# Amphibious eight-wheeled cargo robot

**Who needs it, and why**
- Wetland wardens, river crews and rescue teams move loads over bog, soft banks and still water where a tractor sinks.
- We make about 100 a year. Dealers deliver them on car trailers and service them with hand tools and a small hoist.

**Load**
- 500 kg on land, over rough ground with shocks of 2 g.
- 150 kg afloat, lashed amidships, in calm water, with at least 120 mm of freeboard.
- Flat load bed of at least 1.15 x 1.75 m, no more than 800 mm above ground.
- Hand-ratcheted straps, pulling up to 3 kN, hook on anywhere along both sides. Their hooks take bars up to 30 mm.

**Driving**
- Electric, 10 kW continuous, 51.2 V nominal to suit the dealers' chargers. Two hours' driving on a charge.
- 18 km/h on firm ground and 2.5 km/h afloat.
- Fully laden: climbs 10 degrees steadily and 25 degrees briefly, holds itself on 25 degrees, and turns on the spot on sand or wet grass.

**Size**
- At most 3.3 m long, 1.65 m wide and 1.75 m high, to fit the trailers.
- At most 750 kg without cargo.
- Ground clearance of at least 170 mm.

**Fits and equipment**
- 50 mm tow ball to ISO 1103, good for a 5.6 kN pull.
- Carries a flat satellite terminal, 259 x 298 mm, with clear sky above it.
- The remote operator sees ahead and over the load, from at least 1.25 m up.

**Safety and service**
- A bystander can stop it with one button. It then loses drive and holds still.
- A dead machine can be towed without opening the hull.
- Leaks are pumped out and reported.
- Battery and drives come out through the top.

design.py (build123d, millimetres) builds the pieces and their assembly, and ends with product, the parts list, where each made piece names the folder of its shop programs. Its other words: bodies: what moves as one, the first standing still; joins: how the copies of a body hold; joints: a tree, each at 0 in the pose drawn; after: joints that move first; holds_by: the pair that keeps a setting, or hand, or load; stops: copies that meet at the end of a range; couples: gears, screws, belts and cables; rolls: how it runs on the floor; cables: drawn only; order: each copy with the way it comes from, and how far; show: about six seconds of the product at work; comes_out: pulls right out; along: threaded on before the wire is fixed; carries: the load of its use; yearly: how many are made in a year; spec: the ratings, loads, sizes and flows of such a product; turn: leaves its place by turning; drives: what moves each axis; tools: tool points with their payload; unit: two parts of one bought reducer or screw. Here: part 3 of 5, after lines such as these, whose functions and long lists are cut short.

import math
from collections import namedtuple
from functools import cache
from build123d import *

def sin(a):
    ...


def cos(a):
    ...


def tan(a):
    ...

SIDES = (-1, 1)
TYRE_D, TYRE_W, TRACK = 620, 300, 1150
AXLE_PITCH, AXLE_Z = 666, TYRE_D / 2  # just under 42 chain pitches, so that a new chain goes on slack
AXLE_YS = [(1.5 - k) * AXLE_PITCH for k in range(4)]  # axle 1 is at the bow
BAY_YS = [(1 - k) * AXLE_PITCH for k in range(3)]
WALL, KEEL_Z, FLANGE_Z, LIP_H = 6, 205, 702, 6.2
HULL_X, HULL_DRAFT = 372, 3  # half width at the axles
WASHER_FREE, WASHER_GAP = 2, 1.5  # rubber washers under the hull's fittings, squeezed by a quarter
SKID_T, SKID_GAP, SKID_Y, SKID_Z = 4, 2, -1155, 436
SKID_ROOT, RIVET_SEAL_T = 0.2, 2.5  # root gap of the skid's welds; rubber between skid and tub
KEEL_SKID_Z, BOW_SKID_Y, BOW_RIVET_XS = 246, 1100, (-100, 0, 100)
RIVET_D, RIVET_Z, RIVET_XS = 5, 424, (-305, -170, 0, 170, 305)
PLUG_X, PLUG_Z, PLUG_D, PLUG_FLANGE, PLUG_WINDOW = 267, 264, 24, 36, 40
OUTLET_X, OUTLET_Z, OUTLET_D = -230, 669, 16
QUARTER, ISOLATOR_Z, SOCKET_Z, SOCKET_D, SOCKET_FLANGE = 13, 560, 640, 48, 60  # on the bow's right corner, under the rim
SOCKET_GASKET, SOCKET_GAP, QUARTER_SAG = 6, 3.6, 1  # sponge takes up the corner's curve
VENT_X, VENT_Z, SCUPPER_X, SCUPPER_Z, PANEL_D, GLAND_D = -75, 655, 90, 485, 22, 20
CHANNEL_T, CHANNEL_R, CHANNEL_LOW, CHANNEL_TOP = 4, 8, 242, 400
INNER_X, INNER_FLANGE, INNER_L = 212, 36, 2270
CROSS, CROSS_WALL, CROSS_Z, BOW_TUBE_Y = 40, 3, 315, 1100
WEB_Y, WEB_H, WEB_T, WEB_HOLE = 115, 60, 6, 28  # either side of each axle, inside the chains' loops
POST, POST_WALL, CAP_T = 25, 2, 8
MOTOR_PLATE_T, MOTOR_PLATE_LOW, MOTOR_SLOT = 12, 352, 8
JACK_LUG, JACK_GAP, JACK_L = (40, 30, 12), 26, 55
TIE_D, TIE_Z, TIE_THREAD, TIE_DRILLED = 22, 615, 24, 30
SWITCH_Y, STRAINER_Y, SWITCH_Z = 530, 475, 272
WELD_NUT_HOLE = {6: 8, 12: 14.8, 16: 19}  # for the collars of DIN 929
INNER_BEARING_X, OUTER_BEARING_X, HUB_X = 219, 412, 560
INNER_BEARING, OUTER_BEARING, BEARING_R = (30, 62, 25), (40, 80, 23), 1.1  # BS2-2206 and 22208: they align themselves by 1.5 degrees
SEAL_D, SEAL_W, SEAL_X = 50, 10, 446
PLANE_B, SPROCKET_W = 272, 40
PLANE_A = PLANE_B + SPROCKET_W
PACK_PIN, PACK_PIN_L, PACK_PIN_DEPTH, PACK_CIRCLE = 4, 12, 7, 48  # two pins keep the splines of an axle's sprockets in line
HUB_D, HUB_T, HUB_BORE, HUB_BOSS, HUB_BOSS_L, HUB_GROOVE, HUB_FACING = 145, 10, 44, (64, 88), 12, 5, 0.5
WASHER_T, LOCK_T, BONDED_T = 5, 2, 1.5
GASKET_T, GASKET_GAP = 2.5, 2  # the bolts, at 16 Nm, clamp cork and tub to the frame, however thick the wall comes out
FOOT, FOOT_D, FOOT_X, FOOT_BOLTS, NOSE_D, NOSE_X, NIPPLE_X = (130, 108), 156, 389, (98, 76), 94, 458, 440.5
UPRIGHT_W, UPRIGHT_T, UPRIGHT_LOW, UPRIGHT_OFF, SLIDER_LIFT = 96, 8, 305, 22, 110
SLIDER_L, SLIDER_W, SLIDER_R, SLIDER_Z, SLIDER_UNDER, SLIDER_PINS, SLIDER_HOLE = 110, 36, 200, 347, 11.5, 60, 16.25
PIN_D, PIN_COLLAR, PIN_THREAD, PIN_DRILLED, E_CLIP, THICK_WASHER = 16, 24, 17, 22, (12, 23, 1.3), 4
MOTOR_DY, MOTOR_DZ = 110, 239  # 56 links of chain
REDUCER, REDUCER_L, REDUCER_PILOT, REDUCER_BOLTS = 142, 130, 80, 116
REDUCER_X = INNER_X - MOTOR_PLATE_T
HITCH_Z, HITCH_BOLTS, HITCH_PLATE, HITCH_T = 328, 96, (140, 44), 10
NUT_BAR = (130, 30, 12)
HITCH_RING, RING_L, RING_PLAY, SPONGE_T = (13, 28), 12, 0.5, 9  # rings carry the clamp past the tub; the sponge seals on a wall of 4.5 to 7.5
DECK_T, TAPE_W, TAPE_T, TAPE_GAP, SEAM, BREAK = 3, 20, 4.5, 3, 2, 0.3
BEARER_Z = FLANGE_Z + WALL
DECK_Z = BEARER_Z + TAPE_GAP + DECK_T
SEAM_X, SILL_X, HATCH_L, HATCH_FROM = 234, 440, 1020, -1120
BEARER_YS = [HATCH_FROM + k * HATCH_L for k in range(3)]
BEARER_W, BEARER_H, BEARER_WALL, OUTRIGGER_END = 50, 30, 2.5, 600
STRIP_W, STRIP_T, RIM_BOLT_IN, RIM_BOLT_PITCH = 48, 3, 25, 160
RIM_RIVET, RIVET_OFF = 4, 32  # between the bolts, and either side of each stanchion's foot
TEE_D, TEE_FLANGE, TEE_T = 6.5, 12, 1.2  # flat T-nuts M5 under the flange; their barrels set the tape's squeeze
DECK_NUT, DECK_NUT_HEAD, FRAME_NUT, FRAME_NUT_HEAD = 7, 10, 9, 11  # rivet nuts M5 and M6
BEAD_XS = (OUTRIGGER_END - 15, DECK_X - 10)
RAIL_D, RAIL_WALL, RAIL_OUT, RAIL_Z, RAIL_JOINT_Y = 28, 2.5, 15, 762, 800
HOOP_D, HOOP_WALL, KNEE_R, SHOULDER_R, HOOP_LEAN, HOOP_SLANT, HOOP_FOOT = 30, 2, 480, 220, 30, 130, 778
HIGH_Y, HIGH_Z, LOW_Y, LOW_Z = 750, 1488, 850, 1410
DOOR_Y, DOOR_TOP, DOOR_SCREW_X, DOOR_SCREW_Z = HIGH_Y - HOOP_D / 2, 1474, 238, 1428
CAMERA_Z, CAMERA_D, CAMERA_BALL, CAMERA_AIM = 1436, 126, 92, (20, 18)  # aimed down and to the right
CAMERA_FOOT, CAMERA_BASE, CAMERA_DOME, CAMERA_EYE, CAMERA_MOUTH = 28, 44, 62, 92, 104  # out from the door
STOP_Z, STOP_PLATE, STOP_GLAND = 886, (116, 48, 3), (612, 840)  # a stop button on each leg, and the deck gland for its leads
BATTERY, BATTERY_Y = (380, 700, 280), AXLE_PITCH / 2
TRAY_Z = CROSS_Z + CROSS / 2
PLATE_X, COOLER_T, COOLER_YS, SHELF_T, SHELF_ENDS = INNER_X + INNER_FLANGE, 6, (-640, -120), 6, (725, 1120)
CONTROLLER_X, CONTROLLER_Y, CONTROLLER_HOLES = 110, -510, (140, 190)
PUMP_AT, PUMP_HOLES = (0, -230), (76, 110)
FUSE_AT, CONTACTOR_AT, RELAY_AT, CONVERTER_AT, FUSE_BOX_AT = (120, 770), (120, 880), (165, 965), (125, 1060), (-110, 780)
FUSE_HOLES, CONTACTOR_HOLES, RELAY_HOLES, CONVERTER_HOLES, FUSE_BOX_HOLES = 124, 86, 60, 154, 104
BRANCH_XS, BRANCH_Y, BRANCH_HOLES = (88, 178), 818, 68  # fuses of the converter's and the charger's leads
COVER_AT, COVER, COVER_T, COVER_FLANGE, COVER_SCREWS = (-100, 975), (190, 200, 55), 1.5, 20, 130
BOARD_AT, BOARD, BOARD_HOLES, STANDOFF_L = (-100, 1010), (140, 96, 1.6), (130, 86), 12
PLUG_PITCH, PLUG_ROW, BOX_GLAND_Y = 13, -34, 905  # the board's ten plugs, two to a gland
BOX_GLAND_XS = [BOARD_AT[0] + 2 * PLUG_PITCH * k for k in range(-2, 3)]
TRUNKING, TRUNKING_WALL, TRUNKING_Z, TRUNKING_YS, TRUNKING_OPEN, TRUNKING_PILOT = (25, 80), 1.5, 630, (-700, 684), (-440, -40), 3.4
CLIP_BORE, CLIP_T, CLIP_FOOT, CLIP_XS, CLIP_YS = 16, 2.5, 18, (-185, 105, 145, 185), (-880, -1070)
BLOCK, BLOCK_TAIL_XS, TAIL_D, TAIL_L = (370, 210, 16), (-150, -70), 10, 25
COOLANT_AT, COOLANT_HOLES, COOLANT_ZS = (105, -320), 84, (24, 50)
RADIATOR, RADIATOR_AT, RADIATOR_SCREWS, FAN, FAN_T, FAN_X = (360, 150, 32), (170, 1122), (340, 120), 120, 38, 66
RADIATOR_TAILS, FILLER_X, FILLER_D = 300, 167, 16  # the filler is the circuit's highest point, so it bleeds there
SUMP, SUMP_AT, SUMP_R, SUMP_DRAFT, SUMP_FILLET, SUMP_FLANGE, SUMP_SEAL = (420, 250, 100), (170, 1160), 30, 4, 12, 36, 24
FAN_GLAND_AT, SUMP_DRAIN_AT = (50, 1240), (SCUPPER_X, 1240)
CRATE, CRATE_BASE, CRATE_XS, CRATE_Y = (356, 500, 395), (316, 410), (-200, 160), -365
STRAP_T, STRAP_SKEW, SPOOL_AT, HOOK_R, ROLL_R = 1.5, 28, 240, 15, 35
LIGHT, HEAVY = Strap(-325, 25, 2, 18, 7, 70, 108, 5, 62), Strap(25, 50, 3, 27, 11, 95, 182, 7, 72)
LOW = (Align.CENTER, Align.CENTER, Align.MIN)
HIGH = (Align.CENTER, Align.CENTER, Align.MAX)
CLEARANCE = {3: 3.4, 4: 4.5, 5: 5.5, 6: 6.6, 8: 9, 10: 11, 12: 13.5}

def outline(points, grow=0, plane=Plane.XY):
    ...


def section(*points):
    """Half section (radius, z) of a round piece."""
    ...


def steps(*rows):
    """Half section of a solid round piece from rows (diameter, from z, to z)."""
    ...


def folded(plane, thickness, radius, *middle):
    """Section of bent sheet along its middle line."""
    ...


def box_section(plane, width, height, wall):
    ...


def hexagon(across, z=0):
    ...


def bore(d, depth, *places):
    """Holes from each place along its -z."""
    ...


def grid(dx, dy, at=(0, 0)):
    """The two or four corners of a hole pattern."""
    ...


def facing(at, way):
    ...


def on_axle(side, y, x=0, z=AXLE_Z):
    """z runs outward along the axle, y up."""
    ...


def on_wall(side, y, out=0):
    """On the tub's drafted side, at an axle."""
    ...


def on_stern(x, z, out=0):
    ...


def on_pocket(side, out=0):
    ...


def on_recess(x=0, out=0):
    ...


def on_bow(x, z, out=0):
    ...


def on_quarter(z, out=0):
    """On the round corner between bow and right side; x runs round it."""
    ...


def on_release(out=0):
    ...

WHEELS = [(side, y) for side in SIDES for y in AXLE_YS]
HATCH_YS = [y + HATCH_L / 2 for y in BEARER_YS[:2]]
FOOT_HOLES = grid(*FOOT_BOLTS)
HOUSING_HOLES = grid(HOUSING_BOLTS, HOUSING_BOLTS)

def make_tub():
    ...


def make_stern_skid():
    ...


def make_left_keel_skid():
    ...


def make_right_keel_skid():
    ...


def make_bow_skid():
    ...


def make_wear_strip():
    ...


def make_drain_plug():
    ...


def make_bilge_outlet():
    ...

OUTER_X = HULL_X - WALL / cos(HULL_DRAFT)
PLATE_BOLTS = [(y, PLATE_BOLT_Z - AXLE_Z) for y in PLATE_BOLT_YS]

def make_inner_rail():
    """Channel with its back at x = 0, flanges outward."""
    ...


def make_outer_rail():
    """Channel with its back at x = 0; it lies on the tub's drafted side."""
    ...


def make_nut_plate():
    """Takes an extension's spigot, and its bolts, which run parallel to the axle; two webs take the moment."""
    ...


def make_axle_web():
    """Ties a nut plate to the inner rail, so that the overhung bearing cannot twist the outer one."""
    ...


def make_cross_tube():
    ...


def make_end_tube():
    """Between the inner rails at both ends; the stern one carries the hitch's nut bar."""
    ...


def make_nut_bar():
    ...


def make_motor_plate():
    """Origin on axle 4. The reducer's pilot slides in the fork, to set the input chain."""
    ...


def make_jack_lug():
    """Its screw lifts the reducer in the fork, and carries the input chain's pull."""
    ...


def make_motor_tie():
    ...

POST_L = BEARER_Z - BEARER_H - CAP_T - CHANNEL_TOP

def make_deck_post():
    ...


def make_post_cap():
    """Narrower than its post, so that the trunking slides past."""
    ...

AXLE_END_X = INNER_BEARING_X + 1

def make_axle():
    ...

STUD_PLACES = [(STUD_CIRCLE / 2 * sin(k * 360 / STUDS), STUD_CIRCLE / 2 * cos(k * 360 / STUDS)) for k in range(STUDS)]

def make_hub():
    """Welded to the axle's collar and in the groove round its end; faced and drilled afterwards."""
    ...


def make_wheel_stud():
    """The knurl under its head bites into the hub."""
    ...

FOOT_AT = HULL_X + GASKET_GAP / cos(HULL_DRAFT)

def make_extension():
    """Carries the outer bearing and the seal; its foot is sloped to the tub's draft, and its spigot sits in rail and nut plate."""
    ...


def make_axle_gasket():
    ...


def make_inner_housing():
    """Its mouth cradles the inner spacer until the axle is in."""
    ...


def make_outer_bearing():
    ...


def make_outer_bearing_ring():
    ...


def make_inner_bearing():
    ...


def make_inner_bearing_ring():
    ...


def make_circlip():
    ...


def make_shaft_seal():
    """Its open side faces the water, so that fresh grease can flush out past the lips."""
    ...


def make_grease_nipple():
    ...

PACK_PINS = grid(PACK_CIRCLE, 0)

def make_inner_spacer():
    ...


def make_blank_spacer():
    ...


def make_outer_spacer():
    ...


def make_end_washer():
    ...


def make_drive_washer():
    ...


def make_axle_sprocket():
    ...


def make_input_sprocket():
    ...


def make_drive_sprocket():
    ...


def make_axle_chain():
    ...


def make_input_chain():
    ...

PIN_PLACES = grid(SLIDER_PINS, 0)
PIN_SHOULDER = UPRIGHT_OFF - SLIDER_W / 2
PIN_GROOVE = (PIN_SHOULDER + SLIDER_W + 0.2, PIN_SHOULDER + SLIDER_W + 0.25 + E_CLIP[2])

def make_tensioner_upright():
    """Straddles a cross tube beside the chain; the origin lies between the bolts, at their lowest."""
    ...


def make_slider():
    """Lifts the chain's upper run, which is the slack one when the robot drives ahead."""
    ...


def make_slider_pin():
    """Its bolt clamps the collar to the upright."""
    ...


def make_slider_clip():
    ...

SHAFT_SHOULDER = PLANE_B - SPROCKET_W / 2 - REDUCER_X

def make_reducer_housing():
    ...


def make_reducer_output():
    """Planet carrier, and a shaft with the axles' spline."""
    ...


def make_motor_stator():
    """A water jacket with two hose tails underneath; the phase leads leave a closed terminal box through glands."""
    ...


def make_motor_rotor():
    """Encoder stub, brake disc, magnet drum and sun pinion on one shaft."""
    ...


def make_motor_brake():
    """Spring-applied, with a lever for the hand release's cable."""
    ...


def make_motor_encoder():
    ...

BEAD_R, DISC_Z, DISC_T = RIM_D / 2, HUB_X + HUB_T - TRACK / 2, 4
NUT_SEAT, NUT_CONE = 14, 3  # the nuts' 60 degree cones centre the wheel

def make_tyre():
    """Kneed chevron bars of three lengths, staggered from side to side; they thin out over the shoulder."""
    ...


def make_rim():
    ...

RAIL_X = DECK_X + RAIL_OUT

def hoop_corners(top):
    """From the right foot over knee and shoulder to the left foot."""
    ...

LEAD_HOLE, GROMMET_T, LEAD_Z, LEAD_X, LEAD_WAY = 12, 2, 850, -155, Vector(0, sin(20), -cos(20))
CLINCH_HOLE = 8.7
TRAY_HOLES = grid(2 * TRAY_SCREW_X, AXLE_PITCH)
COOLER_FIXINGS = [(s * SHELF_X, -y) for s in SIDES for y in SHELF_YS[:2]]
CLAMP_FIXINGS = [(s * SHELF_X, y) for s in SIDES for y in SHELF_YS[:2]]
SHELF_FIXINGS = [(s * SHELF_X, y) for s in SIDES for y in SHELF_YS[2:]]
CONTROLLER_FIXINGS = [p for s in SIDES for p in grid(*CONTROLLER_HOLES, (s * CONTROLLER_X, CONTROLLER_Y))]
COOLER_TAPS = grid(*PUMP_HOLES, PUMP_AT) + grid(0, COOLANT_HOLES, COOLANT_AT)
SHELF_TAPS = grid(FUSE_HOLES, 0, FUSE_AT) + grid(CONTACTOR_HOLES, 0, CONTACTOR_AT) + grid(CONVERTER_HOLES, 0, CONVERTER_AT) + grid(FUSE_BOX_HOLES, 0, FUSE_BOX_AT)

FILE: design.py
SHELF_TAPS += [p for x in BRANCH_XS for p in grid(BRANCH_HOLES, 0, (x, BRANCH_Y))] + grid(RELAY_HOLES, 0, RELAY_AT)
COVER_TAPS = grid(COVER_SCREWS, COVER[1] + COVER_FLANGE + 4, COVER_AT)
BOARD_SCREWS = grid(*BOARD_HOLES) + grid(0, BOARD_HOLES[1])
STANDOFFS = [(BOARD_AT[0] + x, BOARD_AT[1] + y) for x, y in BOARD_SCREWS]
FOOT_T, STANDOFF_D = 6, 4.2


def shelf(ends, thickness, *holes):
    with BuildPart() as plate:
        with BuildSketch():
            with Locations((0, sum(ends) / 2)):
                RectangleRounded(2 * PLATE_X, ends[1] - ends[0], 8)
            for d, places in holes:
                with Locations(*places):
                    Circle(d / 2, mode=Mode.SUBTRACT)
        extrude(amount=thickness)
    return plate.part


def make_cooling_plate():
    """The controllers' screws clamp it between them and the water block, on heat paste."""
    return shelf(COOLER_YS, COOLER_T, (CLEARANCE[6], COOLER_FIXINGS), (CLEARANCE[5], CONTROLLER_FIXINGS), (5, COOLER_TAPS))


def make_bow_shelf():
    return shelf(SHELF_ENDS, SHELF_T, (CLEARANCE[6], SHELF_FIXINGS), (5, SHELF_TAPS + COVER_TAPS), (STANDOFF_D, STANDOFFS), (16, [(x, BOX_GLAND_Y) for x in BOX_GLAND_XS]))


def make_control_cover():
    mid, x, y, top, notch = COVER_T / 2, (COVER[0] - COVER_T) / 2, (COVER[1] - COVER_T) / 2, COVER[2] - COVER_T / 2, 2 * COVER_T + 0.5
    out = COVER[1] / 2 + COVER_FLANGE
    with BuildPart() as cover:
        extrude(folded(Plane.XZ, COVER_T, COVER_T, (-x, 0), (-x, top), (x, top), (x, 0)), COVER[1] / 2 - notch, both=True)
        extrude(folded(Plane.YZ, COVER_T, COVER_T, (-out, mid), (-y, mid), (-y, top), (y, top), (y, mid), (out, mid)), COVER[0] / 2 - notch, both=True)
        bore(CLEARANCE[5], COVER_T, *[(px - COVER_AT[0], py - COVER_AT[1], COVER_T) for px, py in COVER_TAPS])
    return cover.part


def make_control_board():
    with BuildPart() as board:
        with BuildSketch():
            Rectangle(*BOARD[:2])
            with Locations(*BOARD_SCREWS):
                Circle(1.6, mode=Mode.SUBTRACT)
        extrude(amount=BOARD[2])
    return board.part


def footed_unit(foot, holes, body, studs=(), stud=(8, 16)):
    """A bought unit on a drilled foot, with its terminals on top."""
    with BuildPart() as unit:
        with BuildSketch():
            RectangleRounded(*foot, 5)
            with Locations(*holes):
                Circle(CLEARANCE[5] / 2, mode=Mode.SUBTRACT)
        extrude(amount=FOOT_T)
        with BuildSketch():
            RectangleRounded(*body[:2], body[3])
        extrude(amount=body[2])
        if studs:
            with Locations(*[(x, y, body[2]) for x, y in studs]):
                Cylinder(stud[0] / 2, stud[1], align=LOW)
    return unit.part

PHASE_XS, PHASE_Y, BUS_X, BUS_Y, CONTROLLER_H = (-25, 0, 25), -65, 30, 65, 62


def make_motor_controller():
    with BuildPart() as controller:
        add(footed_unit((160, 210), grid(*CONTROLLER_HOLES), (150, 170, CONTROLLER_H, 8), [(x, PHASE_Y) for x in PHASE_XS] + grid(2 * BUS_X, 0, (0, BUS_Y))))
        with Locations((0, 0, CONTROLLER_H)):
            Box(46, 26, 18, align=LOW)
    return controller.part


def make_main_fuse():
    return footed_unit((140, 40), grid(FUSE_HOLES, 0), (106, 36, 32, 4), grid(70, 0))


def make_branch_fuse():
    return footed_unit((80, 24), grid(BRANCH_HOLES, 0), (52, 22, 20, 3), grid(30, 0), (5, 10))


def make_contactor():
    return footed_unit((102, 66), grid(CONTACTOR_HOLES, 0), (64, 64, 66, 31), grid(30, 0))


def make_charge_relay():
    return footed_unit((74, 44), grid(RELAY_HOLES, 0), (42, 42, 50, 20), grid(20, 0), (5, 10))


def make_converter():
    with BuildPart() as converter:
        add(footed_unit((170, 76), grid(CONVERTER_HOLES, 0), (136, 74, 42, 3)))
        with Locations((0, 0, 42)):
            with GridLocations(0, 10, 1, 7):
                Box(140, 5, 16, mode=Mode.SUBTRACT)
    return converter.part


def make_fuse_box():
    return footed_unit((120, 70), grid(FUSE_BOX_HOLES, 0), (86, 68, 36, 6), [(x, 0) for x in (-30, -10, 10, 30)], (6, 12))


PORT_X, PORT_Y, PORT_Z = 62, 60, 52


def make_bilge_pump():
    """Twin diaphragm head: one inlet for each chain well, and the outlet on top."""
    with BuildPart() as pump:
        add(footed_unit((94, 128), grid(*PUMP_HOLES), (50, 96, 24, 4)))
        with Locations((0, -12, PORT_Z)):
            Cylinder(31, 110, rotation=(90, 0, 0))
        with Locations((0, PORT_Y + 8, PORT_Z)):
            Box(62, 50, 76)
        with Locations((0, PORT_Y + 16, PORT_Z)):
            Cylinder(7, 2 * PORT_X, rotation=(0, 90, 0))
        with Locations((0, PORT_Y + 16, PORT_Z + 38)):
            Cylinder(7, 22, align=LOW)
    return pump.part


STRAINER_TAIL, WELL_OUT, WELL_FLOOR = 28, PLANE_B - INNER_X - CHANNEL_T, KEEL_Z + WALL - SWITCH_Z


def make_level_switch():
    """Hangs from a stud in the inner rail; its tip senses water 10 mm over the tub's floor, 6 mm under the lowest chain."""
    with BuildPart() as switch:
        revolve(steps((12, -13, 0), (18, 0, 4), (12, 4, WELL_OUT)), Axis.Z)
        with Locations(facing((0, WELL_FLOOR + 8, WELL_OUT), (0, 1, 0))):
            Cylinder(11, 4 - WELL_FLOOR, align=LOW)
    return switch.part


def make_bilge_strainer():
    """Stands off the inner rail on a stud, its slotted foot 3 mm above the tub's floor."""
    foot = WELL_FLOOR + 3
    with BuildPart() as strainer:
        revolve(steps((12, -13, 0), (18, 0, 4), (12, 4, WELL_OUT)), Axis.Z)
        with Locations(facing((0, foot, WELL_OUT), (0, 1, 0))):
            Cylinder(14, 18, align=LOW)
            Cylinder(7, STRAINER_TAIL - foot, align=LOW)
            Cylinder(5, STRAINER_TAIL - foot, align=LOW, mode=Mode.SUBTRACT)
            with PolarLocations(9, 8):
                Box(12, 2, 10, align=LOW, mode=Mode.SUBTRACT)
    return strainer.part


SOCKET_L, SOCKET_STUD, SOCKET_END, RELEASE_L = 42, 14, 60, 50


def panel_unit(top):
    """Goes through the tub's wall to a back nut, with its studs inside."""
    with BuildPart() as unit:
        revolve(steps((SOCKET_D - 4, -SOCKET_L, -24), (SOCKET_D, -24, 0), (SOCKET_FLANGE, 0, FOOT_T), top), Axis.Z)
        with Locations(*[(x, y, -SOCKET_L) for x, y in grid(2 * SOCKET_STUD, 0)]):
            Cylinder(5, SOCKET_END - SOCKET_L, align=HIGH)
    return unit.part


def make_isolator():
    with BuildPart() as isolator:
        add(panel_unit((40, FOOT_T, 18)))
        with Locations((0, 0, 18)):
            Box(12, 54, 20, align=LOW)
    return isolator.part


def make_charge_socket():
    return panel_unit((52, FOOT_T, 24))


def make_stop_button():
    with BuildPart() as button:
        revolve(steps((20, -40, -14), (PANEL_D, -14, 0), (30, 0, 12), (20, 12, 22), (40, 22, 36)), Axis.Z)
        fillet(button.edges().sort_by(Axis.Z)[-1], 8)
    return button.part


def make_vent():
    """Its membrane lets air through, and no water."""
    with BuildPart() as vent:
        revolve(steps((PANEL_D, -16, 0), (32, 0, 5), (PANEL_D, 5, 9), (32, 9, 14)), Axis.Z)
        fillet(vent.edges().sort_by(Axis.Z)[-1], 3)
        bore(14, 25, (0, 0, 9))
        with Locations((0, 0, 7)):
            Box(3, 30, 3, mode=Mode.SUBTRACT)
    return vent.part


def make_brake_release():
    """Half a turn of its knob pulls both brakes' cables and stays past centre, so that a dead robot can be towed."""
    with BuildPart() as release:
        revolve(steps((20, -RELEASE_L, -16), (PANEL_D, -16, 0), (32, 0, 5), (20, 5, 14)), Axis.Z)
        with Locations((0, 0, 14)):
            Box(64, 14, 14, align=LOW)
    return release.part


def make_trunking():
    """Its back is x = 0, on the deck posts; it is cut back to that where leads leave for the controllers and pumps."""
    (depth, height), wall = TRUNKING, TRUNKING_WALL
    with BuildPart() as duct:
        extrude(box_section(Plane.XZ.offset(-TRUNKING_YS[1]).shift_origin((-depth / 2, TRUNKING_YS[1], 0)), depth, height, wall), TRUNKING_YS[1] - TRUNKING_YS[0])
        with Locations((-depth / 2 - 2 * wall, sum(TRUNKING_OPEN) / 2)):
            Box(depth, TRUNKING_OPEN[1] - TRUNKING_OPEN[0], height, mode=Mode.SUBTRACT)
        bore(CLEARANCE[4], wall, *[facing((0, y, 0), (1, 0, 0)) for y in BAY_YS])
        bore(10, wall, *[facing((-depth, y, 0), (-1, 0, 0)) for y in BAY_YS])
    return duct.part


CLIP_R = CLIP_BORE / 2 + CLIP_T


def make_cable_clip():
    """z = 0 on the bearer that it hangs from."""
    with BuildPart() as clip:
        with BuildSketch(Plane.XZ):
            Rectangle(CLIP_FOOT + 7, CLIP_T, align=(Align.MIN, Align.MIN))
            with Locations((0, CLIP_R + 0.5)):
                Circle(CLIP_R)
                Circle(CLIP_BORE / 2, mode=Mode.SUBTRACT)
        extrude(amount=7.5, both=True)
        bore(CLEARANCE[6], CLIP_T, (CLIP_FOOT, 0, CLIP_T))
    return clip.part


def gland(d, across, length, height, way):
    with BuildPart() as part:
        revolve(steps((d, -length, 0), (across - 3.8, 0, 5.5), (across + 2.2, 5.5, height - 5), (across - 1, height - 5, height)), Axis.Z)
        extrude(hexagon(across), 3.5)
        bore(way, length + height, (0, 0, height))
    return part.part


def make_deck_gland():
    return gland(GLAND_D, 24, 11, 28, 13)


def make_box_gland():
    return gland(16, 19, 8, 25, 10)


# ======== Cooling
BLOCK_SCREWS = [(x, y - CONTROLLER_Y) for x, y in CONTROLLER_FIXINGS]
PUMP_TAIL = 52
RADIATOR_HOLES = grid(*RADIATOR_SCREWS)
SUMP_Z, SUMP_LINE = BEARER_Z - SUMP[2], [size + 2 * SUMP_SEAL for size in SUMP[:2]]
SUMP_SCREWS = grid(*SUMP_LINE, SUMP_AT) + grid(SUMP_LINE[0] / 3, SUMP_LINE[1], SUMP_AT) + grid(SUMP_LINE[0], 0, SUMP_AT)
SUMP_GLANDS = grid(RADIATOR_TAILS, 0, RADIATOR_AT) + [FAN_GLAND_AT]
SUMP_HOLES = [*[(TEE_D + RING_PLAY, Pos(*p, BEARER_Z)) for p in SUMP_SCREWS], *[(GLAND_D + 0.5, Pos(*p, SUMP_Z)) for p in SUMP_GLANDS], (OUTLET_D + 0.5, Pos(*SUMP_DRAIN_AT, SUMP_Z))]


def make_water_block():
    with BuildPart() as block:
        Box(*BLOCK, align=HIGH)
        with Locations(*[facing((x, -BLOCK[1] / 2, -BLOCK[2] / 2), (0, -1, 0)) for x in BLOCK_TAIL_XS]):
            Cylinder(TAIL_D / 2, TAIL_L, align=LOW)
        bore(5, 12, *BLOCK_SCREWS)
    return block.part


def make_coolant_pump():
    """With its expansion tank on top."""
    with BuildPart() as pump:
        add(footed_unit((66, COOLANT_HOLES + 14), grid(0, COOLANT_HOLES), (62, 62, 64, 30)))
        revolve(steps((66, 64, 160), (34, 160, 174)), Axis.Z)
        with Locations(*[facing((PUMP_TAIL, 0, z), (1, 0, 0)) for z in COOLANT_ZS]):
            Cylinder(TAIL_D / 2, TAIL_L, align=HIGH)
    return pump.part


def make_radiator():
    """z = 0 under the deck; two fans below it blow air up through the core."""
    width, height, depth = RADIATOR
    with BuildPart() as radiator:
        Box(*RADIATOR, align=HIGH)
        with GridLocations(0, 10, 1, 14):
            Box(width - 50, 7, 4, align=HIGH, mode=Mode.SUBTRACT)
        with BuildSketch(Plane.XY.offset(-depth)):
            with Locations(*grid(2 * FAN_X, 0)):
                RectangleRounded(FAN, FAN, 6)
                Circle(FAN / 2 - 3, mode=Mode.SUBTRACT)
                Circle(22)
                with PolarLocations(0, 2, angular_range=180):
                    Rectangle(FAN - 4, 5)
        extrude(amount=-FAN_T)
        with Locations(*[(x, y, -depth) for x, y in grid(RADIATOR_TAILS, 0)]):
            Cylinder(TAIL_D / 2, TAIL_L, align=HIGH)
        with Locations((FILLER_X, 0)):
            Cylinder(FILLER_D / 2, 6, align=LOW)
        extrude(Pos(FILLER_X, 0) * hexagon(6, 6), -4, mode=Mode.SUBTRACT)
        bore(5, 11, *RADIATOR_HOLES)
    return radiator.part


def sump_body(grow, margin, top):
    """The cooling well's room, that much larger, under a flange of that width."""
    level, lean = BEARER_Z - grow, grow * (1 / cos(SUMP_DRAFT) - tan(SUMP_DRAFT))
    with BuildPart() as body:
        with BuildSketch(Plane((*SUMP_AT, level))):
            RectangleRounded(SUMP[0] + 2 * lean, SUMP[1] + 2 * lean, SUMP_R + lean)
        extrude(amount=-SUMP[2], taper=SUMP_DRAFT)
        fillet(body.edges().group_by(Axis.Z)[0], SUMP_FILLET + grow)
        with Locations((*SUMP_AT, level)):
            Box(SUMP[0] + 2 * margin, SUMP[1] + 2 * margin, top - level, align=LOW)
        fillet(body.faces().filter_by(Plane.XY).sort_by(Axis.Z)[1].inner_wires()[0].edges(), SUMP_FILLET - grow)
    return body.part


def make_cooling_well():
    """Keeps the rain and spray that pass the grilles out of the hull."""
    with BuildPart() as well:
        add(sump_body(WALL, SUMP_FLANGE, DECK_Z))
        add(sump_body(0, 2 * SUMP_FLANGE, DECK_Z + WALL), mode=Mode.SUBTRACT)
        for d, place in SUMP_HOLES:
            bore(d, WALL, place)
    return well.part


# ======== Cargo
def make_crate():
    """Tapered tote with two lid flaps, end skirts and ribbed grips."""
    (w, l, h), band = CRATE, 30
    with BuildPart() as crate:
        for inset, mode, low, top in ((0, Mode.ADD, 0, h - band), (3, Mode.SUBTRACT, 8, h - band)):
            with BuildSketch(Plane.XY.offset(low)):
                RectangleRounded(CRATE_BASE[0] - 2 * inset, CRATE_BASE[1] - 2 * inset, 14 - inset)
            with BuildSketch(Plane.XY.offset(top)):
                RectangleRounded(w - 16 - 2 * inset, l - 44 - 2 * inset, 14 - inset)
            loft(mode=mode)
        with BuildSketch(Plane.XY.offset(h - band)):
            RectangleRounded(w, l, 10)
        extrude(amount=band)
        Box(CRATE_BASE[0] - 24, CRATE_BASE[1] - 24, 5, align=LOW, mode=Mode.SUBTRACT)
        with Locations(*[(x, y, h - band) for x, y in grid(w - 104, l - 26)]):
            Box(100, 26, 62, align=HIGH)
        with Locations(*[(x, y, h - band) for x, y in grid(0, l - 30)]):
            Box(w - 204, 22, 26, align=HIGH)
        with Locations(*[(x + k * 26, y, h - band - 13) for x, y in grid(0, l - 8) for k in range(-2, 3)]):
            Box(21, 20, 18, mode=Mode.SUBTRACT)
        with Locations(*[(x, y, h - 17) for x, y in grid(0, l)]):
            Box(130, 16, 14, mode=Mode.SUBTRACT)
        with Locations(*[(x, y, h - band - 44) for x, y in grid(w - 44, l)]):
            Box(26, 10, 20, mode=Mode.SUBTRACT)
        with Locations(*[(x, y, h - 32) for x, y in grid(w - 36, l)]):
            Box(12, 8, 44, mode=Mode.SUBTRACT)
        with Locations(*[(x, k * 90, h - 12) for x, _ in grid(w, 0) for k in range(-2, 3)]):
            Box(12, 44, 12, mode=Mode.SUBTRACT)
        with BuildSketch(Plane.XY.offset(h)):
            with BuildLine():
                Polyline(*[(18 * (-1) ** (k // 2), -l / 2 + (k + 1) // 2 * l / 7) for k in range(14)])
                offset(amount=1.5)
            make_face()
        extrude(amount=-5, mode=Mode.SUBTRACT)
    return crate.part


STRAP_TOP = DECK_Z + CRATE[2] - RAIL_Z
STRAP_KNEES = (CRATE_XS[0] - CRATE[0] / 2, CRATE_XS[1] + CRATE[0] / 2)
# The webbing's middle line in (x, z), from the rails' level: round the left rail, over the crates, and to the right rail
LEFT_RAIL, RIGHT_RAIL, WRAP_R = Vector(-RAIL_X, 0), Vector(RAIL_X, 0), (RAIL_D + STRAP_T) / 2
LEFT_KNEE, RIGHT_KNEE = [Vector(x + side * STRAP_T / 4, STRAP_TOP + STRAP_T / 2) for side, x in zip(SIDES, STRAP_KNEES)]
GRIP_Z, EYE_L, SEWN_L = 16, 22, 30


def off_rail(point, turn):
    """Where webbing from that point meets the left rail: on top (1) or underneath (-1)."""
    way = point - LEFT_RAIL
    return LEFT_RAIL + way.normalized().rotate(Axis.Z, turn * math.degrees(math.acos(WRAP_R / way.length))) * WRAP_R


def on_run(start, end):
    """At the start of a run of webbing, x along it and z square to its face; the straps lean aft as they rise."""
    a, b = [Vector(p.X, -p.Y * tan(STRAP_SKEW), p.Y) for p in (start, end)]
    return Plane(a, x_dir=b - a, z_dir=(a.Z - b.Z, 0, b.X - a.X)).location


def in_section(place, along=0):
    point = (place * Pos(along, 0)).position
    return Vector(point.X, point.Z)


ON_SPOOL = on_run(off_rail(LEFT_KNEE, 1), LEFT_KNEE) * Pos(SPOOL_AT, 0)


def hook_places(size):
    """The short end goes round the left rail and hooks back over the ratchet's bolt; the long one hooks over the right rail."""
    bolt, far = in_section(ON_SPOOL, -size.bolt), on_run(RIGHT_RAIL, RIGHT_KNEE) * Rot(0, 180, 0)
    skew = math.degrees(math.asin(abs(Plane(far).x_dir.Y)))
    return [on_run(bolt, off_rail(bolt, -1)) * Rot(0, 0, 180) * Pos(size.wire / 2 + STRAP_T, 0),
            far * Pos((RAIL_D + size.wire) / 2 / cos(skew) + size.wire / 2 * (tan(skew) - 1) + 0.05, 0)]


def webbing(profile, width):
    with BuildPart() as band:
        extrude(profile, 400, both=True)
        Box(4 * RAIL_X, width * cos(STRAP_SKEW) / Plane(ON_SPOOL).y_dir.Y, 4 * STRAP_TOP, rotation=(STRAP_SKEW, 0, 0), mode=Mode.INTERSECT)
    return band.part


def sewn_eye(size):
    """Round a pin at the origin; the doubled webbing runs toward -x."""
    r = size.wire / 2
    with BuildPart() as eye:
        with BuildSketch(Plane.XZ):
            Circle(r + STRAP_T)
            half = [(0, r + STRAP_T), (-EYE_L, STRAP_T), (-EYE_L - SEWN_L, STRAP_T)]
            Polygon(*half, *[(x, -z) for x, z in half[::-1]], align=None)
            Circle(r, mode=Mode.SUBTRACT)
            Polygon((0, r), (-EYE_L, 0), (0, -r), align=None, mode=Mode.SUBTRACT)
        extrude(amount=size.width / 2 + 0.2, both=True)
    return eye.part


def short_end(size):
    eyes = [ON_SPOOL * Pos(-size.bolt, 0), hook_places(size)[0] * Pos(-size.hook, 0)]
    upper, lower = [in_section(eye, -EYE_L - SEWN_L / 2) for eye in eyes]
    with BuildSketch(Plane.XZ) as profile:
        with BuildLine():
            wrap = ThreePointArc(off_rail(upper, 1), LEFT_RAIL - Vector(WRAP_R, 0), off_rail(lower, -1))
            Line(upper, wrap @ 0)
            Line(wrap @ 1, lower)
        trace(line_width=STRAP_T)
    with BuildPart() as strap:
        add(webbing(profile.sketch, size.width))
        add([eye * sewn_eye(size) for eye in eyes])
    return strap.part


def long_end(size, tail):
    """From the far hook over the crates to its turns on the spool; tail: the section of the spare length that leaves the spool."""
    eye = hook_places(size)[1] * Pos(-size.hook, 0)
    with BuildPart() as wound:
        Cylinder(size.spool + 4 * STRAP_T, size.width + 0.4, rotation=(90, 0, 0))
        extrude(tail, size.width / 2 - 0.2, both=True)
    with BuildPart() as strap:
        add(webbing(folded(Plane.XZ, STRAP_T, 0.2, in_section(ON_SPOOL), LEFT_KNEE, RIGHT_KNEE, in_section(eye, -EYE_L - SEWN_L / 2)), size.width))
        add([eye * sewn_eye(size), ON_SPOOL * wound.part])
        with Locations(ON_SPOOL):
            Cylinder(size.spool, 2 * size.width, rotation=(90, 0, 0), mode=Mode.SUBTRACT)
    return strap.part


def make_orange_strap():
    """Its spare length loops round the ratchet's grip, and is rolled up above it."""
    grip, roll = -LIGHT.grip, Pos(54, 0, ROLL_R) * Rot(90, 0, 0)
    with BuildSketch(Plane.XZ) as tail:
        with BuildLine():
            FilletPolyline((0, 11), (-35, 25), (grip + 15, 25), (grip + 6, 8), (grip - 12, 9), (grip - 6, 50), (52, 2 * ROLL_R - 1.2), radius=(10, 5, 5, 7, 26))
        trace(line_width=STRAP_T)
    with BuildPart() as strap:
        add(long_end(LIGHT, tail.sketch))
        with BuildPart(mode=Mode.PRIVATE) as coil:
            turns = [(r + step, LIGHT.width / 2 + 0.2 + 1.5 * (k % 2)) for k, r in enumerate(range(7, ROLL_R, 4)) for step in (0, 4)]
            revolve(section(*turns, *[(r, z - LIGHT.width - 2) for r, z in turns[::-1]]), Axis.Z)
        add(ON_SPOOL * roll * coil.part)
    return strap.part


def make_pale_strap():
    """Its spare length runs back up to the crate, and lies folded there."""
    top = HEAVY.spool + 3.5 * STRAP_T
    with BuildPart() as strap:
        add(long_end(HEAVY, folded(Plane.XZ, STRAP_T, 20, (-4, top - 2), (40, top + 8), (250, 0.4))))
        with BuildSketch(Plane.XZ.offset(STRAP_TOP * tan(STRAP_SKEW))):
            with Locations((STRAP_KNEES[0] + 250, STRAP_TOP + 15)):
                SlotOverall(130, 28)
                SlotOverall(106, 4, mode=Mode.SUBTRACT)
            Polygon((STRAP_KNEES[0] + 10, STRAP_TOP + 1), (STRAP_KNEES[0] + 200, STRAP_TOP + 1), (STRAP_KNEES[0] + 192, STRAP_TOP + 12), align=None)
        extrude(amount=HEAVY.width / 2 - 1, both=True)
    return strap.part


def make_orange_end():
    return short_end(LIGHT)


def make_pale_end():
    return short_end(HEAVY)


def ratchet(size):
    """Origin on the spool, x toward the load; frame, toothed wheels and handle are one piece, drawn shut"""
    inside, t, r, teeth = size.width / 2 + 1, size.plate, size.wheel, 11
    with BuildSketch(Plane.XZ) as frame:
        Circle(0.9 * r)
        Polygon((0, 0.9 * r), (-size.bolt, 0.5 * r), (-size.bolt, -0.5 * r), (20 - size.bolt, -0.9 * r), (0, -0.9 * r), align=None)
        with Locations((-size.bolt, 0)):
            Circle(0.5 * r)
    wheel = outline([(radius * cos(k * 360 / teeth), radius * sin(k * 360 / teeth)) for k in range(teeth) for radius in (1.1 * r, 0.85 * r)], plane=Plane.XZ)
    with BuildSketch(Plane.XZ) as handle:
        Circle(0.75 * r)
        Polygon((0, 0.75 * r), (-2 * r, r + 4), (-size.grip, GRIP_Z + 0.4 * r), (-size.grip, GRIP_Z - 0.4 * r), (0, -0.75 * r), align=None)
        with Locations((-size.grip, GRIP_Z)):
            Circle(0.4 * r)
        with Locations((-1.6 * r, 0.4 * r)):
            SlotOverall(0.9 * r, 0.25 * r, rotation=-14, mode=Mode.SUBTRACT)
    with BuildPart() as part:
        for k, plate in enumerate((frame.sketch, wheel, handle.sketch)):
            for side in SIDES:
                extrude(Pos(0, side * (inside + (k + 0.5) * t)) * plate, t / 2, both=True)
        with Locations((20 - size.bolt, 0, -0.9 * r)):
            Box(size.bolt - 20, 2 * inside, t, align=(Align.MIN, Align.CENTER, Align.MIN))
        for x, z, radius, out in ((0, 0, size.spool, 4 * t), (-size.bolt, 0, size.wire / 2, 3.5 * t), (-2.5 * r, 0.65 * r, 1.2 * t, 3.5 * t), (-size.grip, GRIP_Z, 1.5 * t, 3.5 * t)):
            with Locations((x, 0, z)):
                Cylinder(radius, 2 * (inside + out), rotation=(90, 0, 0))
    return part.part


def make_small_ratchet():
    return ratchet(LIGHT)


def make_large_ratchet():
    return ratchet(HEAVY)


def make_ratchet_grip():
    half = HEAVY.width / 2 + 1 + 2 * HEAVY.plate
    with BuildPart() as grip:
        with BuildSketch(Plane.XZ):
            SlotOverall(36, 24)
            Circle(1.5 * HEAVY.plate, mode=Mode.SUBTRACT)
        extrude(amount=half, both=True)
    return grip.part


def wire_hook(size):
    """A double J of one wire; origin where it bears, the eye toward -x."""
    d, r = size.wire, HOOK_R + size.wire / 2
    y, z = d / 2 + 0.05, r + 0.2
    half = [(-r, y, -z), (d / 2, y, -z), (d / 2, y, z), (-2 * r, y, z), (-size.hook, size.width / 2 + 2 * d, 0)]
    corners, radii = half + [(x, -y, z) for x, y, z in half[::-1]], (r, r, 1.5 * d, 0.8 * d)
    with BuildPart() as hook:
        with BuildLine() as path:
            FilletPolyline(*corners, radius=radii + radii[::-1])
        with BuildSketch(Plane(corners[0], z_dir=(1, 0, 0))):
            Circle(d / 2)
        sweep(path=path.wire())
    return hook.part


def make_small_hook():
    return wire_hook(LIGHT)


def make_large_hook():
    return wire_hook(HEAVY)


# ======== Standard fasteners
HEX = {5: (8, 3.5, 4.7), 6: (10, 4, 5.2), 8: (13, 5.3, 6.8), 10: (16, 6.4, 8.4), 12: (18, 7.5, 10.8)}  # across flats, head, nut
BUTTON = {4: (7.6, 2.2, 2.5), 5: (9.5, 2.75, 3), 6: (10.5, 3.3, 4), 8: (14, 4.4, 5)}  # head, its height, key
CAP = {3: (5.5, 2.5), 4: (7, 3), 5: (8.5, 4), 6: (10, 5), 8: (13, 6)}  # head, key


def hex_bolt(d, length):
    with BuildPart() as bolt:
        extrude(hexagon(HEX[d][0]), HEX[d][1])
        Cylinder(d / 2, length, align=HIGH)
    return bolt.part


def button_screw(d, length):
    head, height, key = BUTTON[d]
    with BuildPart() as screw:
        revolve(section((0, -length), (d / 2, -length), (d / 2, 0), (head / 2, 0), (head / 2, 0.15 * height), (0.42 * head, 0.55 * height), (0.22 * head, height), (0, height)), Axis.Z)
        extrude(hexagon(key, height), -0.6 * height, mode=Mode.SUBTRACT)
    return screw.part


def cap_screw(d, length):
    with BuildPart() as screw:
        revolve(steps((d, -length, 0), (CAP[d][0], 0, d)), Axis.Z)
        extrude(hexagon(CAP[d][1], d), -0.55 * d, mode=Mode.SUBTRACT)
    return screw.part


def tapping_screw(d, length):
    with BuildPart() as screw:
        revolve(section((0, -length), (d / 2, -length), (d / 2, 0), (0.95 * d, 0), (0.95 * d, 0.35 * d), (0.55 * d, 0.75 * d), (0, 0.75 * d)), Axis.Z)
    return screw.part


def nut(d, across, height, flange=0, collar=0, pilot=0):
    with BuildPart() as part:
        extrude(hexagon(across), height)
        if flange:
            Cylinder(flange / 2, 0.2 * height, align=LOW)
        if collar:
            Cylinder(0.45 * across, height + collar, align=LOW)
        if pilot:
            Cylinder(WELD_NUT_HOLE[d] / 2 - 0.1, pilot, align=HIGH)
        bore(d, height + collar + pilot, (0, 0, height + collar))
    return part.part


def round_part(*rows, hole=0):
    with BuildPart() as part:
        revolve(steps(*rows), Axis.Z)
        if hole:
            Cylinder(hole / 2, 100, mode=Mode.SUBTRACT)
    return part.part


RIVET_GRIP = round(WALL + SKID_GAP + SKID_T + 0.1, 1)


def rivet(d, grip):
    head = [(0.875 * d, 0), (0.7 * d, 0.33 * d), (0.35 * d, 0.55 * d), (0, 0.6 * d)]
    with BuildPart() as part:
        revolve(section((d / 2, 0), *head, *[(r, -grip - z) for r, z in head[::-1]], (d / 2, -grip)), Axis.Z)
    return part.part


def make_rivet():
    return rivet(RIVET_D, RIVET_GRIP)


def make_rim_rivet():
    return rivet(RIM_RIVET, STRIP_T + DECK_T)


def make_extension_bolt():
    return hex_bolt(10, 40)


def make_slider_bolt():
    return hex_bolt(10, 25)


def make_hitch_bolt():
    return hex_bolt(12, 40)


def make_housing_bolt():
    return hex_bolt(8, 20)


def make_short_bolt():
    return hex_bolt(12, 30)


def make_long_bolt():
    return hex_bolt(12, 35)


def make_jack_screw():
    return hex_bolt(12, JACK_L)


def make_well_screw():
    return button_screw(5, 12)


def make_deck_screw():
    return button_screw(5, 16)


def make_arch_bolt():
    return button_screw(8, 50)


def make_door_screw():
    return button_screw(6, 12)


def make_tray_screw():
    return button_screw(6, 16)


def make_post_screw():
    return cap_screw(8, 12)


def make_frame_screw():
    return cap_screw(6, 16)


def make_unit_screw():
    return cap_screw(5, 12)


def make_cover_screw():
    return cap_screw(5, 8)


def make_controller_screw():
    return cap_screw(5, 20)


def make_small_screw():
    return cap_screw(4, 8)


def make_board_screw():
    return cap_screw(3, 6)


def make_trunking_screw():
    return tapping_screw(4.2, 13)


def make_hinge_screw():
    return tapping_screw(3.5, 9.5)


def make_rim_nut():
    return round_part((TEE_FLANGE, -TEE_T, 0), (TEE_D, 0, WALL + TAPE_GAP), hole=5)


def make_wheel_nut():
    with BuildPart() as part:
        extrude(hexagon(19, 1), 14)
        revolve(section((0, -NUT_CONE), (NUT_SEAT / 2, -NUT_CONE), (NUT_SEAT / 2 + (NUT_CONE + 1) * tan(30), 1), (0, 1)), Axis.Z)
        bore(12, 15 + NUT_CONE, (0, 0, 15))
    return part.part


def make_arch_nut():
    return nut(8, 13, 6.8, collar=2.4)


def make_ball_nut():
    return nut(16, 24, 13, pilot=1.8)


def make_plate_nut():
    return nut(12, 19, 10, pilot=1.4)


def make_shelf_nut():
    return nut(6, 10, 5, pilot=0.75)


# Rivet nuts lack the collar that setting raises behind the wall
def make_deck_nut():
    with BuildPart() as part:
        revolve(steps((DECK_NUT + 0.04, -17, 0), (DECK_NUT_HEAD, 0, TAPE_GAP)), Axis.Z)
        bore(5, TAPE_GAP + 14, (0, 0, TAPE_GAP))
    return part.part


def make_frame_nut():
    shank, head = FRAME_NUT / 2 + 0.02, FRAME_NUT_HEAD / 2
    with BuildPart() as part:
        revolve(section((3, 0), (head, 0), (shank, shank - head), (shank, -15), (3, -15)), Axis.Z)
    return part.part


def make_socket_nut():
    return nut(SOCKET_D, 55, 8)


def make_plug_nut():
    return nut(PLUG_D, 30, 7)


def make_outlet_nut():
    return nut(OUTLET_D, 22, 6)


def make_gland_nut():
    return nut(GLAND_D, 24, 5)


def make_panel_nut():
    return nut(PANEL_D, 27, 6)


def make_thin_nut():
    return nut(12, 18, 6)


def make_lamp_nut():
    return nut(8, 13, 4)


def make_pack_pin():
    return round_part((PACK_PIN + 0.04, -PACK_PIN_L / 2, PACK_PIN_L / 2), hole=2.4)


def make_hitch_ring():
    return round_part((HITCH_RING[1], 0, RING_L), hole=HITCH_RING[0])


def make_extension_seal():
    return round_part((18, 0, BONDED_T), hole=10.7)


def make_hitch_seal():
    return round_part((20, 0, BONDED_T), hole=12.7)


def make_rivet_seal():
    return round_part((14, 0, RIVET_SEAL_T), hole=RIVET_D - 0.2)


def make_plug_seal():
    return round_part((PLUG_FLANGE, 0, WASHER_FREE), hole=PLUG_D + 0.2)


def make_outlet_seal():
    return round_part((25, 0, WASHER_FREE), hole=OUTLET_D + 0.2)


def make_panel_seal():
    return round_part((32, 0, WASHER_FREE), hole=PANEL_D + 0.2)


def make_socket_gasket():
    return round_part((SOCKET_FLANGE, 0, SOCKET_GASKET), hole=SOCKET_D + 0.2)


def make_slider_washer():
    return round_part((25, 0, THICK_WASHER), hole=10.5)


def make_grommet():
    return round_part((LEAD_HOLE + 0.2, -4, 0), (16, 0, GROMMET_T), hole=8)


def make_lock_washer():
    return round_part((19.5, 0, LOCK_T), hole=13)


def make_reducer_washer():
    return round_part((24, 0, 2.5), hole=13)


def make_clinch_nut():
    return round_part((CLINCH_HOLE, -0.9, 0), (11, 0, 4), hole=6)


def make_standoff():
    return round_part((STANDOFF_D, 0, STANDOFF_L), hole=3)


# ======== Places
BAYS = [(side, y, plane) for side in SIDES for y, plane in zip(BAY_YS, (PLANE_A, PLANE_B, PLANE_A))]
SPROCKETS = [(side, k, plane) for side in SIDES for k, plane in ((0, PLANE_A), (1, PLANE_A), (1, PLANE_B), (2, PLANE_B), (2, PLANE_A), (3, PLANE_A))]
MOTORS = [on_axle(side, AXLE_YS[3], REDUCER_X) * Pos(MOTOR_DY, MOTOR_DZ) for side in SIDES]
HITCH_XS = [s * HITCH_BOLTS / 2 for s in SIDES]
WASHER_UP = (WASHER_GAP - WASHER_FREE) / 2
JACKS = [m * Pos(0, -REDUCER / 2, -JACK_LUG[1] / 2) * Rot(-90, 0, 0) for m in MOTORS]
BILGE = [on_axle(s, -y, INNER_X + CHANNEL_T, SWITCH_Z) for y in (SWITCH_Y, STRAINER_Y) for s in SIDES]
BEADS = [(s * sum(BEAD_XS) / 2, y) for s in SIDES for y in BEARER_YS[::2]]
FRAME_FIXINGS = CLAMP_FIXINGS + COOLER_FIXINGS + SHELF_FIXINGS
POSTS = [(side * SEAM_X, y) for side in SIDES for y in BAY_YS]
TURNED = [Rot(0, 0, 180), Rot(0, 0, 0)]
FLIP = Rot(180, 0, 0)
PANEL_Z = DECK_Z - DECK_T
MIRRORED = Pos(0, 0, 2 * PANEL_Z + DECK_T) * Rot(0, 180, 0)
# A tensioner stands in the lane of the neighbouring chains; its z runs from the upright toward its own.
TOWARD_CHAIN = [side if plane == PLANE_A else -side for side, _, plane in BAYS]
TENSIONERS = [on_axle(way, y, way * side * plane - UPRIGHT_OFF, SLIDER_Z) for way, (side, y, plane) in zip(TOWARD_CHAIN, BAYS)]
SILLS = [(s * SILL_X, y) for s in SIDES for y in HATCH_YS]
WELL_GLANDS = [Pos(*p, SUMP_Z - WALL) * FLIP for p in SUMP_GLANDS]
STOP_GLANDS = [Pos(s * STOP_GLAND[0], STOP_GLAND[1], DECK_Z) for s in SIDES]
OUTLETS = [on_stern(OUTLET_X, OUTLET_Z), on_bow(SCUPPER_X, SCUPPER_Z), Pos(*SUMP_DRAIN_AT, SUMP_Z)]
PANEL_UNITS = [on_bow(VENT_X, VENT_Z), on_release()]
SOCKETS = [on_quarter(z) for z in (ISOLATOR_Z, SOCKET_Z)]
SKID_RIVETS = [on_stern(x, RIVET_Z) for x in RIVET_XS] + [on_bow(x, RIVET_Z) for x in BOW_RIVET_XS]
DUCTS = [Pos(s * (SEAM_X - POST / 2), 0, TRUNKING_Z) * Rot(0, 90 - 90 * s, 0) for s in SIDES]
UNDER_BEARERS = BEARER_Z - BEARER_H
CLIPS = [Pos(x, BEARER_YS[2], UNDER_BEARERS) * TURNED[x < 0] * FLIP for x in CLIP_XS] + [Pos(CLIP_FOOT - SEAM_X, y, UNDER_BEARERS) * TURNED[0] * FLIP for y in CLIP_YS]
CLIP_FIXINGS = [clip * Pos(CLIP_FOOT, 0) for clip in CLIPS]
TRAY_FIXINGS = [(x, BATTERY_Y + y) for x, y in TRAY_HOLES]
BOARD_Z = CHANNEL_TOP + STANDOFF_L
ON_DOOR = Plane.XZ.offset(-DOOR_Y).location
ON_CAMERA = ON_DOOR * Pos(0, CAMERA_Z)
EYE = ON_CAMERA * Pos(0, 0, CAMERA_EYE) * Rot(*CAMERA_AIM, 0)
ON_LIGHT, ON_HEAVY = Pos(0, LIGHT.y, RAIL_Z), Pos(0, HEAVY.y, RAIL_Z)
ON_BOX_END = lambda x: Plane.YZ.offset(x).location
KNEE, SHOULDER = [Vector(x, HIGH_Y, z) for x, _, z in hoop_corners(HIGH_Z)[1:3]]

TIES = [  # (on the high hoop's middle line, the hoop's lean from upright there)
    (SHOULDER - Vector(SHOULDER_R * tan(45 - HOOP_LEAN / 2) + 6, 0, 0), 90),
    (KNEE + (SHOULDER - KNEE) * 0.64, HOOP_LEAN),
    (KNEE - Vector(1, 0, tan(HOOP_LEAN / 2)) * KNEE_R * (1 - cos(HOOP_LEAN / 2)), HOOP_LEAN / 2),
]


def at_wheels(x, holes=((0, 0),)):
    return [on_axle(side, y, x) * Pos(p) for side, y in WHEELS for p in holes]


def at_motor_plates(x, holes=((0, 0),)):
    return [on_axle(side, AXLE_YS[3], x) * Pos(p) for side in SIDES for p in holes]


def at_tensioners(z):
    return [place * Pos(x, y, z) for place in TENSIONERS for x, y in PIN_PLACES]


def at_level(z, points):
    return [Pos(x, y, z) for x, y in points]


def lifted(places, z):
    return [place * Pos(0, 0, z) for place in places]


def behind(places, z):
    """Turned round, that far under each place."""
    return [place * FLIP for place in lifted(places, -z)]


def each(piece, places):
    return [place * piece for place in places]


if __name__ == "__main__":
    assembly = Compound(children=[
        make_tub(),  # Tub-1
        make_stern_skid(),  # Stern skid-1
        make_left_keel_skid(),  # Left keel skid-1
        make_right_keel_skid(),  # Right keel skid-1
        make_bow_skid(),  # Bow skid-1
        *each(make_wear_strip(), [Pos(s * plane, y, KEEL_Z + WALL) for s, y, plane in BAYS]),  # Wear strip
        *each(make_rivet(), lifted(SKID_RIVETS, RIVET_GRIP - WALL)),  # Skid rivet
        *each(make_rivet_seal(), lifted(SKID_RIVETS, (SKID_GAP - RIVET_SEAL_T) / 2)),  # Rivet seal
        *each(make_plug_seal(), [on_pocket(s, WASHER_UP) for s in SIDES]),  # Plug seal
        *each(make_drain_plug(), [on_pocket(s, WASHER_GAP) for s in SIDES]),  # Drain plug
        *each(make_plug_nut(), [on_pocket(s, -WALL) * FLIP for s in SIDES]),  # Plug nut
        *each(make_outlet_seal(), lifted(OUTLETS, WASHER_UP)),  # Outlet seal
        on_stern(OUTLET_X, OUTLET_Z, WASHER_GAP) * make_bilge_outlet(),  # Bilge outlet-1
        *each(make_bilge_outlet(), lifted(OUTLETS[1:], WASHER_GAP)),  # Scupper
        *each(make_outlet_nut(), behind(OUTLETS, WALL)),  # Outlet nut
        *each(make_inner_rail(), [turn * Pos(INNER_X, 0, AXLE_Z) for turn in TURNED]),  # Inner rail
        *each(make_outer_rail(), [turn * Pos(OUTER_X, 0, AXLE_Z) * Rot(0, HULL_DRAFT, 0) for turn in TURNED]),  # Outer rail
        *each(make_nut_plate(), [on_wall(s, y, -WALL - CHANNEL_T) for s, y in WHEELS]),  # Nut plate
        *each(make_axle_web(), [Pos(0, y + s * WEB_Y, AXLE_Z) * TURNED[side > 0] * Rot(90, 0, 0) for side, y in WHEELS for s in SIDES]),  # Axle web
        *each(make_plate_nut(), at_motor_plates(INNER_X + CHANNEL_T, PLATE_BOLTS)),  # Plate nut
        *each(make_shelf_nut(), [place * FLIP for place in at_level(CHANNEL_TOP - CHANNEL_T, FRAME_FIXINGS)]),  # Shelf nut
        *each(make_frame_nut(), at_level(TRAY_Z, TRAY_FIXINGS) + CLIP_FIXINGS),  # Frame nut
        *each(make_cross_tube(), [Pos(0, y, CROSS_Z) for y in BAY_YS]),  # Cross tube
        *each(make_end_tube(), [on_recess(out=-WALL - NUT_BAR[2] - CROSS / 2), Pos(0, BOW_TUBE_Y, CROSS_Z)]),  # End tube
        on_recess(out=-WALL) * make_nut_bar(),  # Nut bar-1
        *each(make_motor_plate(), at_motor_plates(REDUCER_X)),  # Motor plate
        *each(make_short_bolt(), [place * FLIP for place in at_motor_plates(REDUCER_X, PLATE_BOLTS)]),  # Plate bolt
        *each(make_jack_lug(), [jack * Pos(0, 0, -JACK_GAP) for jack in JACKS]),  # Jack lug
        *each(make_jack_screw(), [jack * Pos(0, 0, -JACK_L) * FLIP for jack in JACKS]),  # Jack screw
        on_axle(1, AXLE_YS[3], 0, TIE_Z) * make_motor_tie(),  # Motor tie-1
        *each(make_short_bolt(), [on_axle(s, AXLE_YS[3], INNER_X, TIE_Z) for s in SIDES]),  # Tie bolt
        *each(make_deck_post(), [Pos(x, y, CHANNEL_TOP) * TURNED[x > 0] for x, y in POSTS]),  # Deck post
        *each(make_post_cap(), at_level(CHANNEL_TOP + POST_L, POSTS)),  # Post cap
        *each(make_inner_housing(), at_wheels(INNER_X + CHANNEL_T)),  # Inner housing
        *each(make_housing_bolt(), [place * FLIP for place in at_wheels(INNER_X, HOUSING_HOLES)]),  # Housing bolt
        *each(make_inner_bearing(), at_wheels(INNER_BEARING_X)),  # Inner bearing
        *each(make_inner_bearing_ring(), at_wheels(INNER_BEARING_X)),  # Inner bearing ring
        *each(make_axle_gasket(), [on_wall(s, y, (GASKET_GAP - GASKET_T) / 2) for s, y in WHEELS]),  # Axle gasket
        *each(make_extension(), at_wheels(FOOT_AT)),  # Extension
        *each(make_extension_seal(), at_wheels(FOOT_X, FOOT_HOLES)),  # Extension seal
        *each(make_extension_bolt(), at_wheels(FOOT_X + BONDED_T, FOOT_HOLES)),  # Extension bolt
        *each(make_outer_bearing(), at_wheels(OUTER_BEARING_X)),  # Outer bearing
        *each(make_outer_bearing_ring(), at_wheels(OUTER_BEARING_X)),  # Outer bearing ring
        *each(make_circlip(), at_wheels(INNER_BEARING_X + INNER_BEARING[2])),  # Circlip
        *each(make_shaft_seal(), [place * FLIP for place in at_wheels(SEAL_X + SEAL_W)]),  # Shaft seal
        *each(make_grease_nipple(), [Pos(s * NIPPLE_X, y, AXLE_Z + NOSE_D / 2) for s, y in WHEELS]),  # Grease nipple
        *each(make_axle(), at_wheels(AXLE_END_X)),  # Axle
        *each(make_hub(), at_wheels(HUB_X)),  # Hub
        *each(make_wheel_stud(), at_wheels(HUB_X, STUD_PLACES)),  # Wheel stud
        *each(make_inner_spacer(), at_wheels(INNER_BEARING_X + INNER_BEARING[2])),  # Inner spacer
        *each(make_outer_spacer(), at_wheels(PLANE_A + SPROCKET_W / 2)),  # Outer spacer
        *each(make_blank_spacer(), [on_axle(s, AXLE_YS[0], PLANE_B - SPROCKET_W / 2) for s in SIDES]),  # Blank spacer
        *each(make_axle_sprocket(), [on_axle(s, AXLE_YS[k], plane) for s, k, plane in SPROCKETS]),  # Axle sprocket
        *each(make_input_sprocket(), [on_axle(s, AXLE_YS[3], PLANE_B) for s in SIDES]),  # Input sprocket
        *each(make_pack_pin(), at_wheels(PLANE_B + SPROCKET_W / 2, PACK_PINS)),  # Pack pin
        *each(make_end_washer(), at_wheels(INNER_BEARING_X - WASHER_T)),  # End washer
        *each(make_lock_washer(), at_wheels(INNER_BEARING_X - WASHER_T - LOCK_T) + [m * Pos(0, 0, SHAFT_SHOULDER + SPROCKET_W + WASHER_T) for m in MOTORS]),  # Lock washer
        *each(make_short_bolt(), [place * FLIP for place in at_wheels(INNER_BEARING_X - WASHER_T - LOCK_T)]),  # End bolt
        *each(make_rim(), at_wheels(TRACK / 2)),  # Rim
        *each(make_tyre(), [on_axle(-1, y, -s * TRACK / 2) for s, y in WHEELS]),  # Tyre
        *each(make_wheel_nut(), at_wheels(HUB_X + HUB_T + DISC_T, STUD_PLACES)),  # Wheel nut
        *each(make_axle_chain(), [on_axle(s, y - s * AXLE_PITCH / 2, plane) for s, y, plane in BAYS]),  # Axle chain
        *each(make_input_chain(), [on_axle(s, AXLE_YS[3], PLANE_B) for s in SIDES]),  # Input chain
        *each(make_tensioner_upright(), TENSIONERS),  # Tensioner upright
        *each(make_slider(), lifted(TENSIONERS, PIN_SHOULDER)),  # Slider
        *each(make_slider_pin(), at_tensioners(0)),  # Slider pin
        *each(make_slider_clip(), at_tensioners(PIN_GROOVE[0])),  # Slider clip
        *each(make_slider_washer(), behind(at_tensioners(0), UPRIGHT_T)),  # Slider washer
        *each(make_slider_bolt(), behind(at_tensioners(0), UPRIGHT_T + THICK_WASHER)),  # Slider bolt
        *each(make_reducer_housing(), MOTORS),  # Reducer housing
        *each(make_reducer_output(), MOTORS),  # Reducer output
        *each(make_motor_stator(), MOTORS),  # Motor stator
        *each(make_motor_rotor(), MOTORS),  # Motor rotor
        *each(make_motor_brake(), MOTORS),  # Motor brake
        *each(make_motor_encoder(), MOTORS),  # Motor encoder
        *each(make_reducer_washer(), [m * Pos(*p, MOTOR_PLATE_T) for m in MOTORS for p in grid(REDUCER_BOLTS, REDUCER_BOLTS)]),  # Reducer washer
        *each(make_long_bolt(), [m * Pos(*p, MOTOR_PLATE_T + 2.5) for m in MOTORS for p in grid(REDUCER_BOLTS, REDUCER_BOLTS)]),  # Reducer bolt
        *each(make_drive_sprocket(), [m * Pos(0, 0, PLANE_B - REDUCER_X) for m in MOTORS]),  # Drive sprocket
        *each(make_drive_washer(), [m * Pos(0, 0, SHAFT_SHOULDER + SPROCKET_W) for m in MOTORS]),  # Drive washer
        *each(make_short_bolt(), [m * Pos(0, 0, SHAFT_SHOULDER + SPROCKET_W + WASHER_T + LOCK_T) for m in MOTORS]),  # Drive bolt
        *each(make_hitch_ring(), [on_recess(x, -WALL) for x in HITCH_XS]),  # Hitch ring
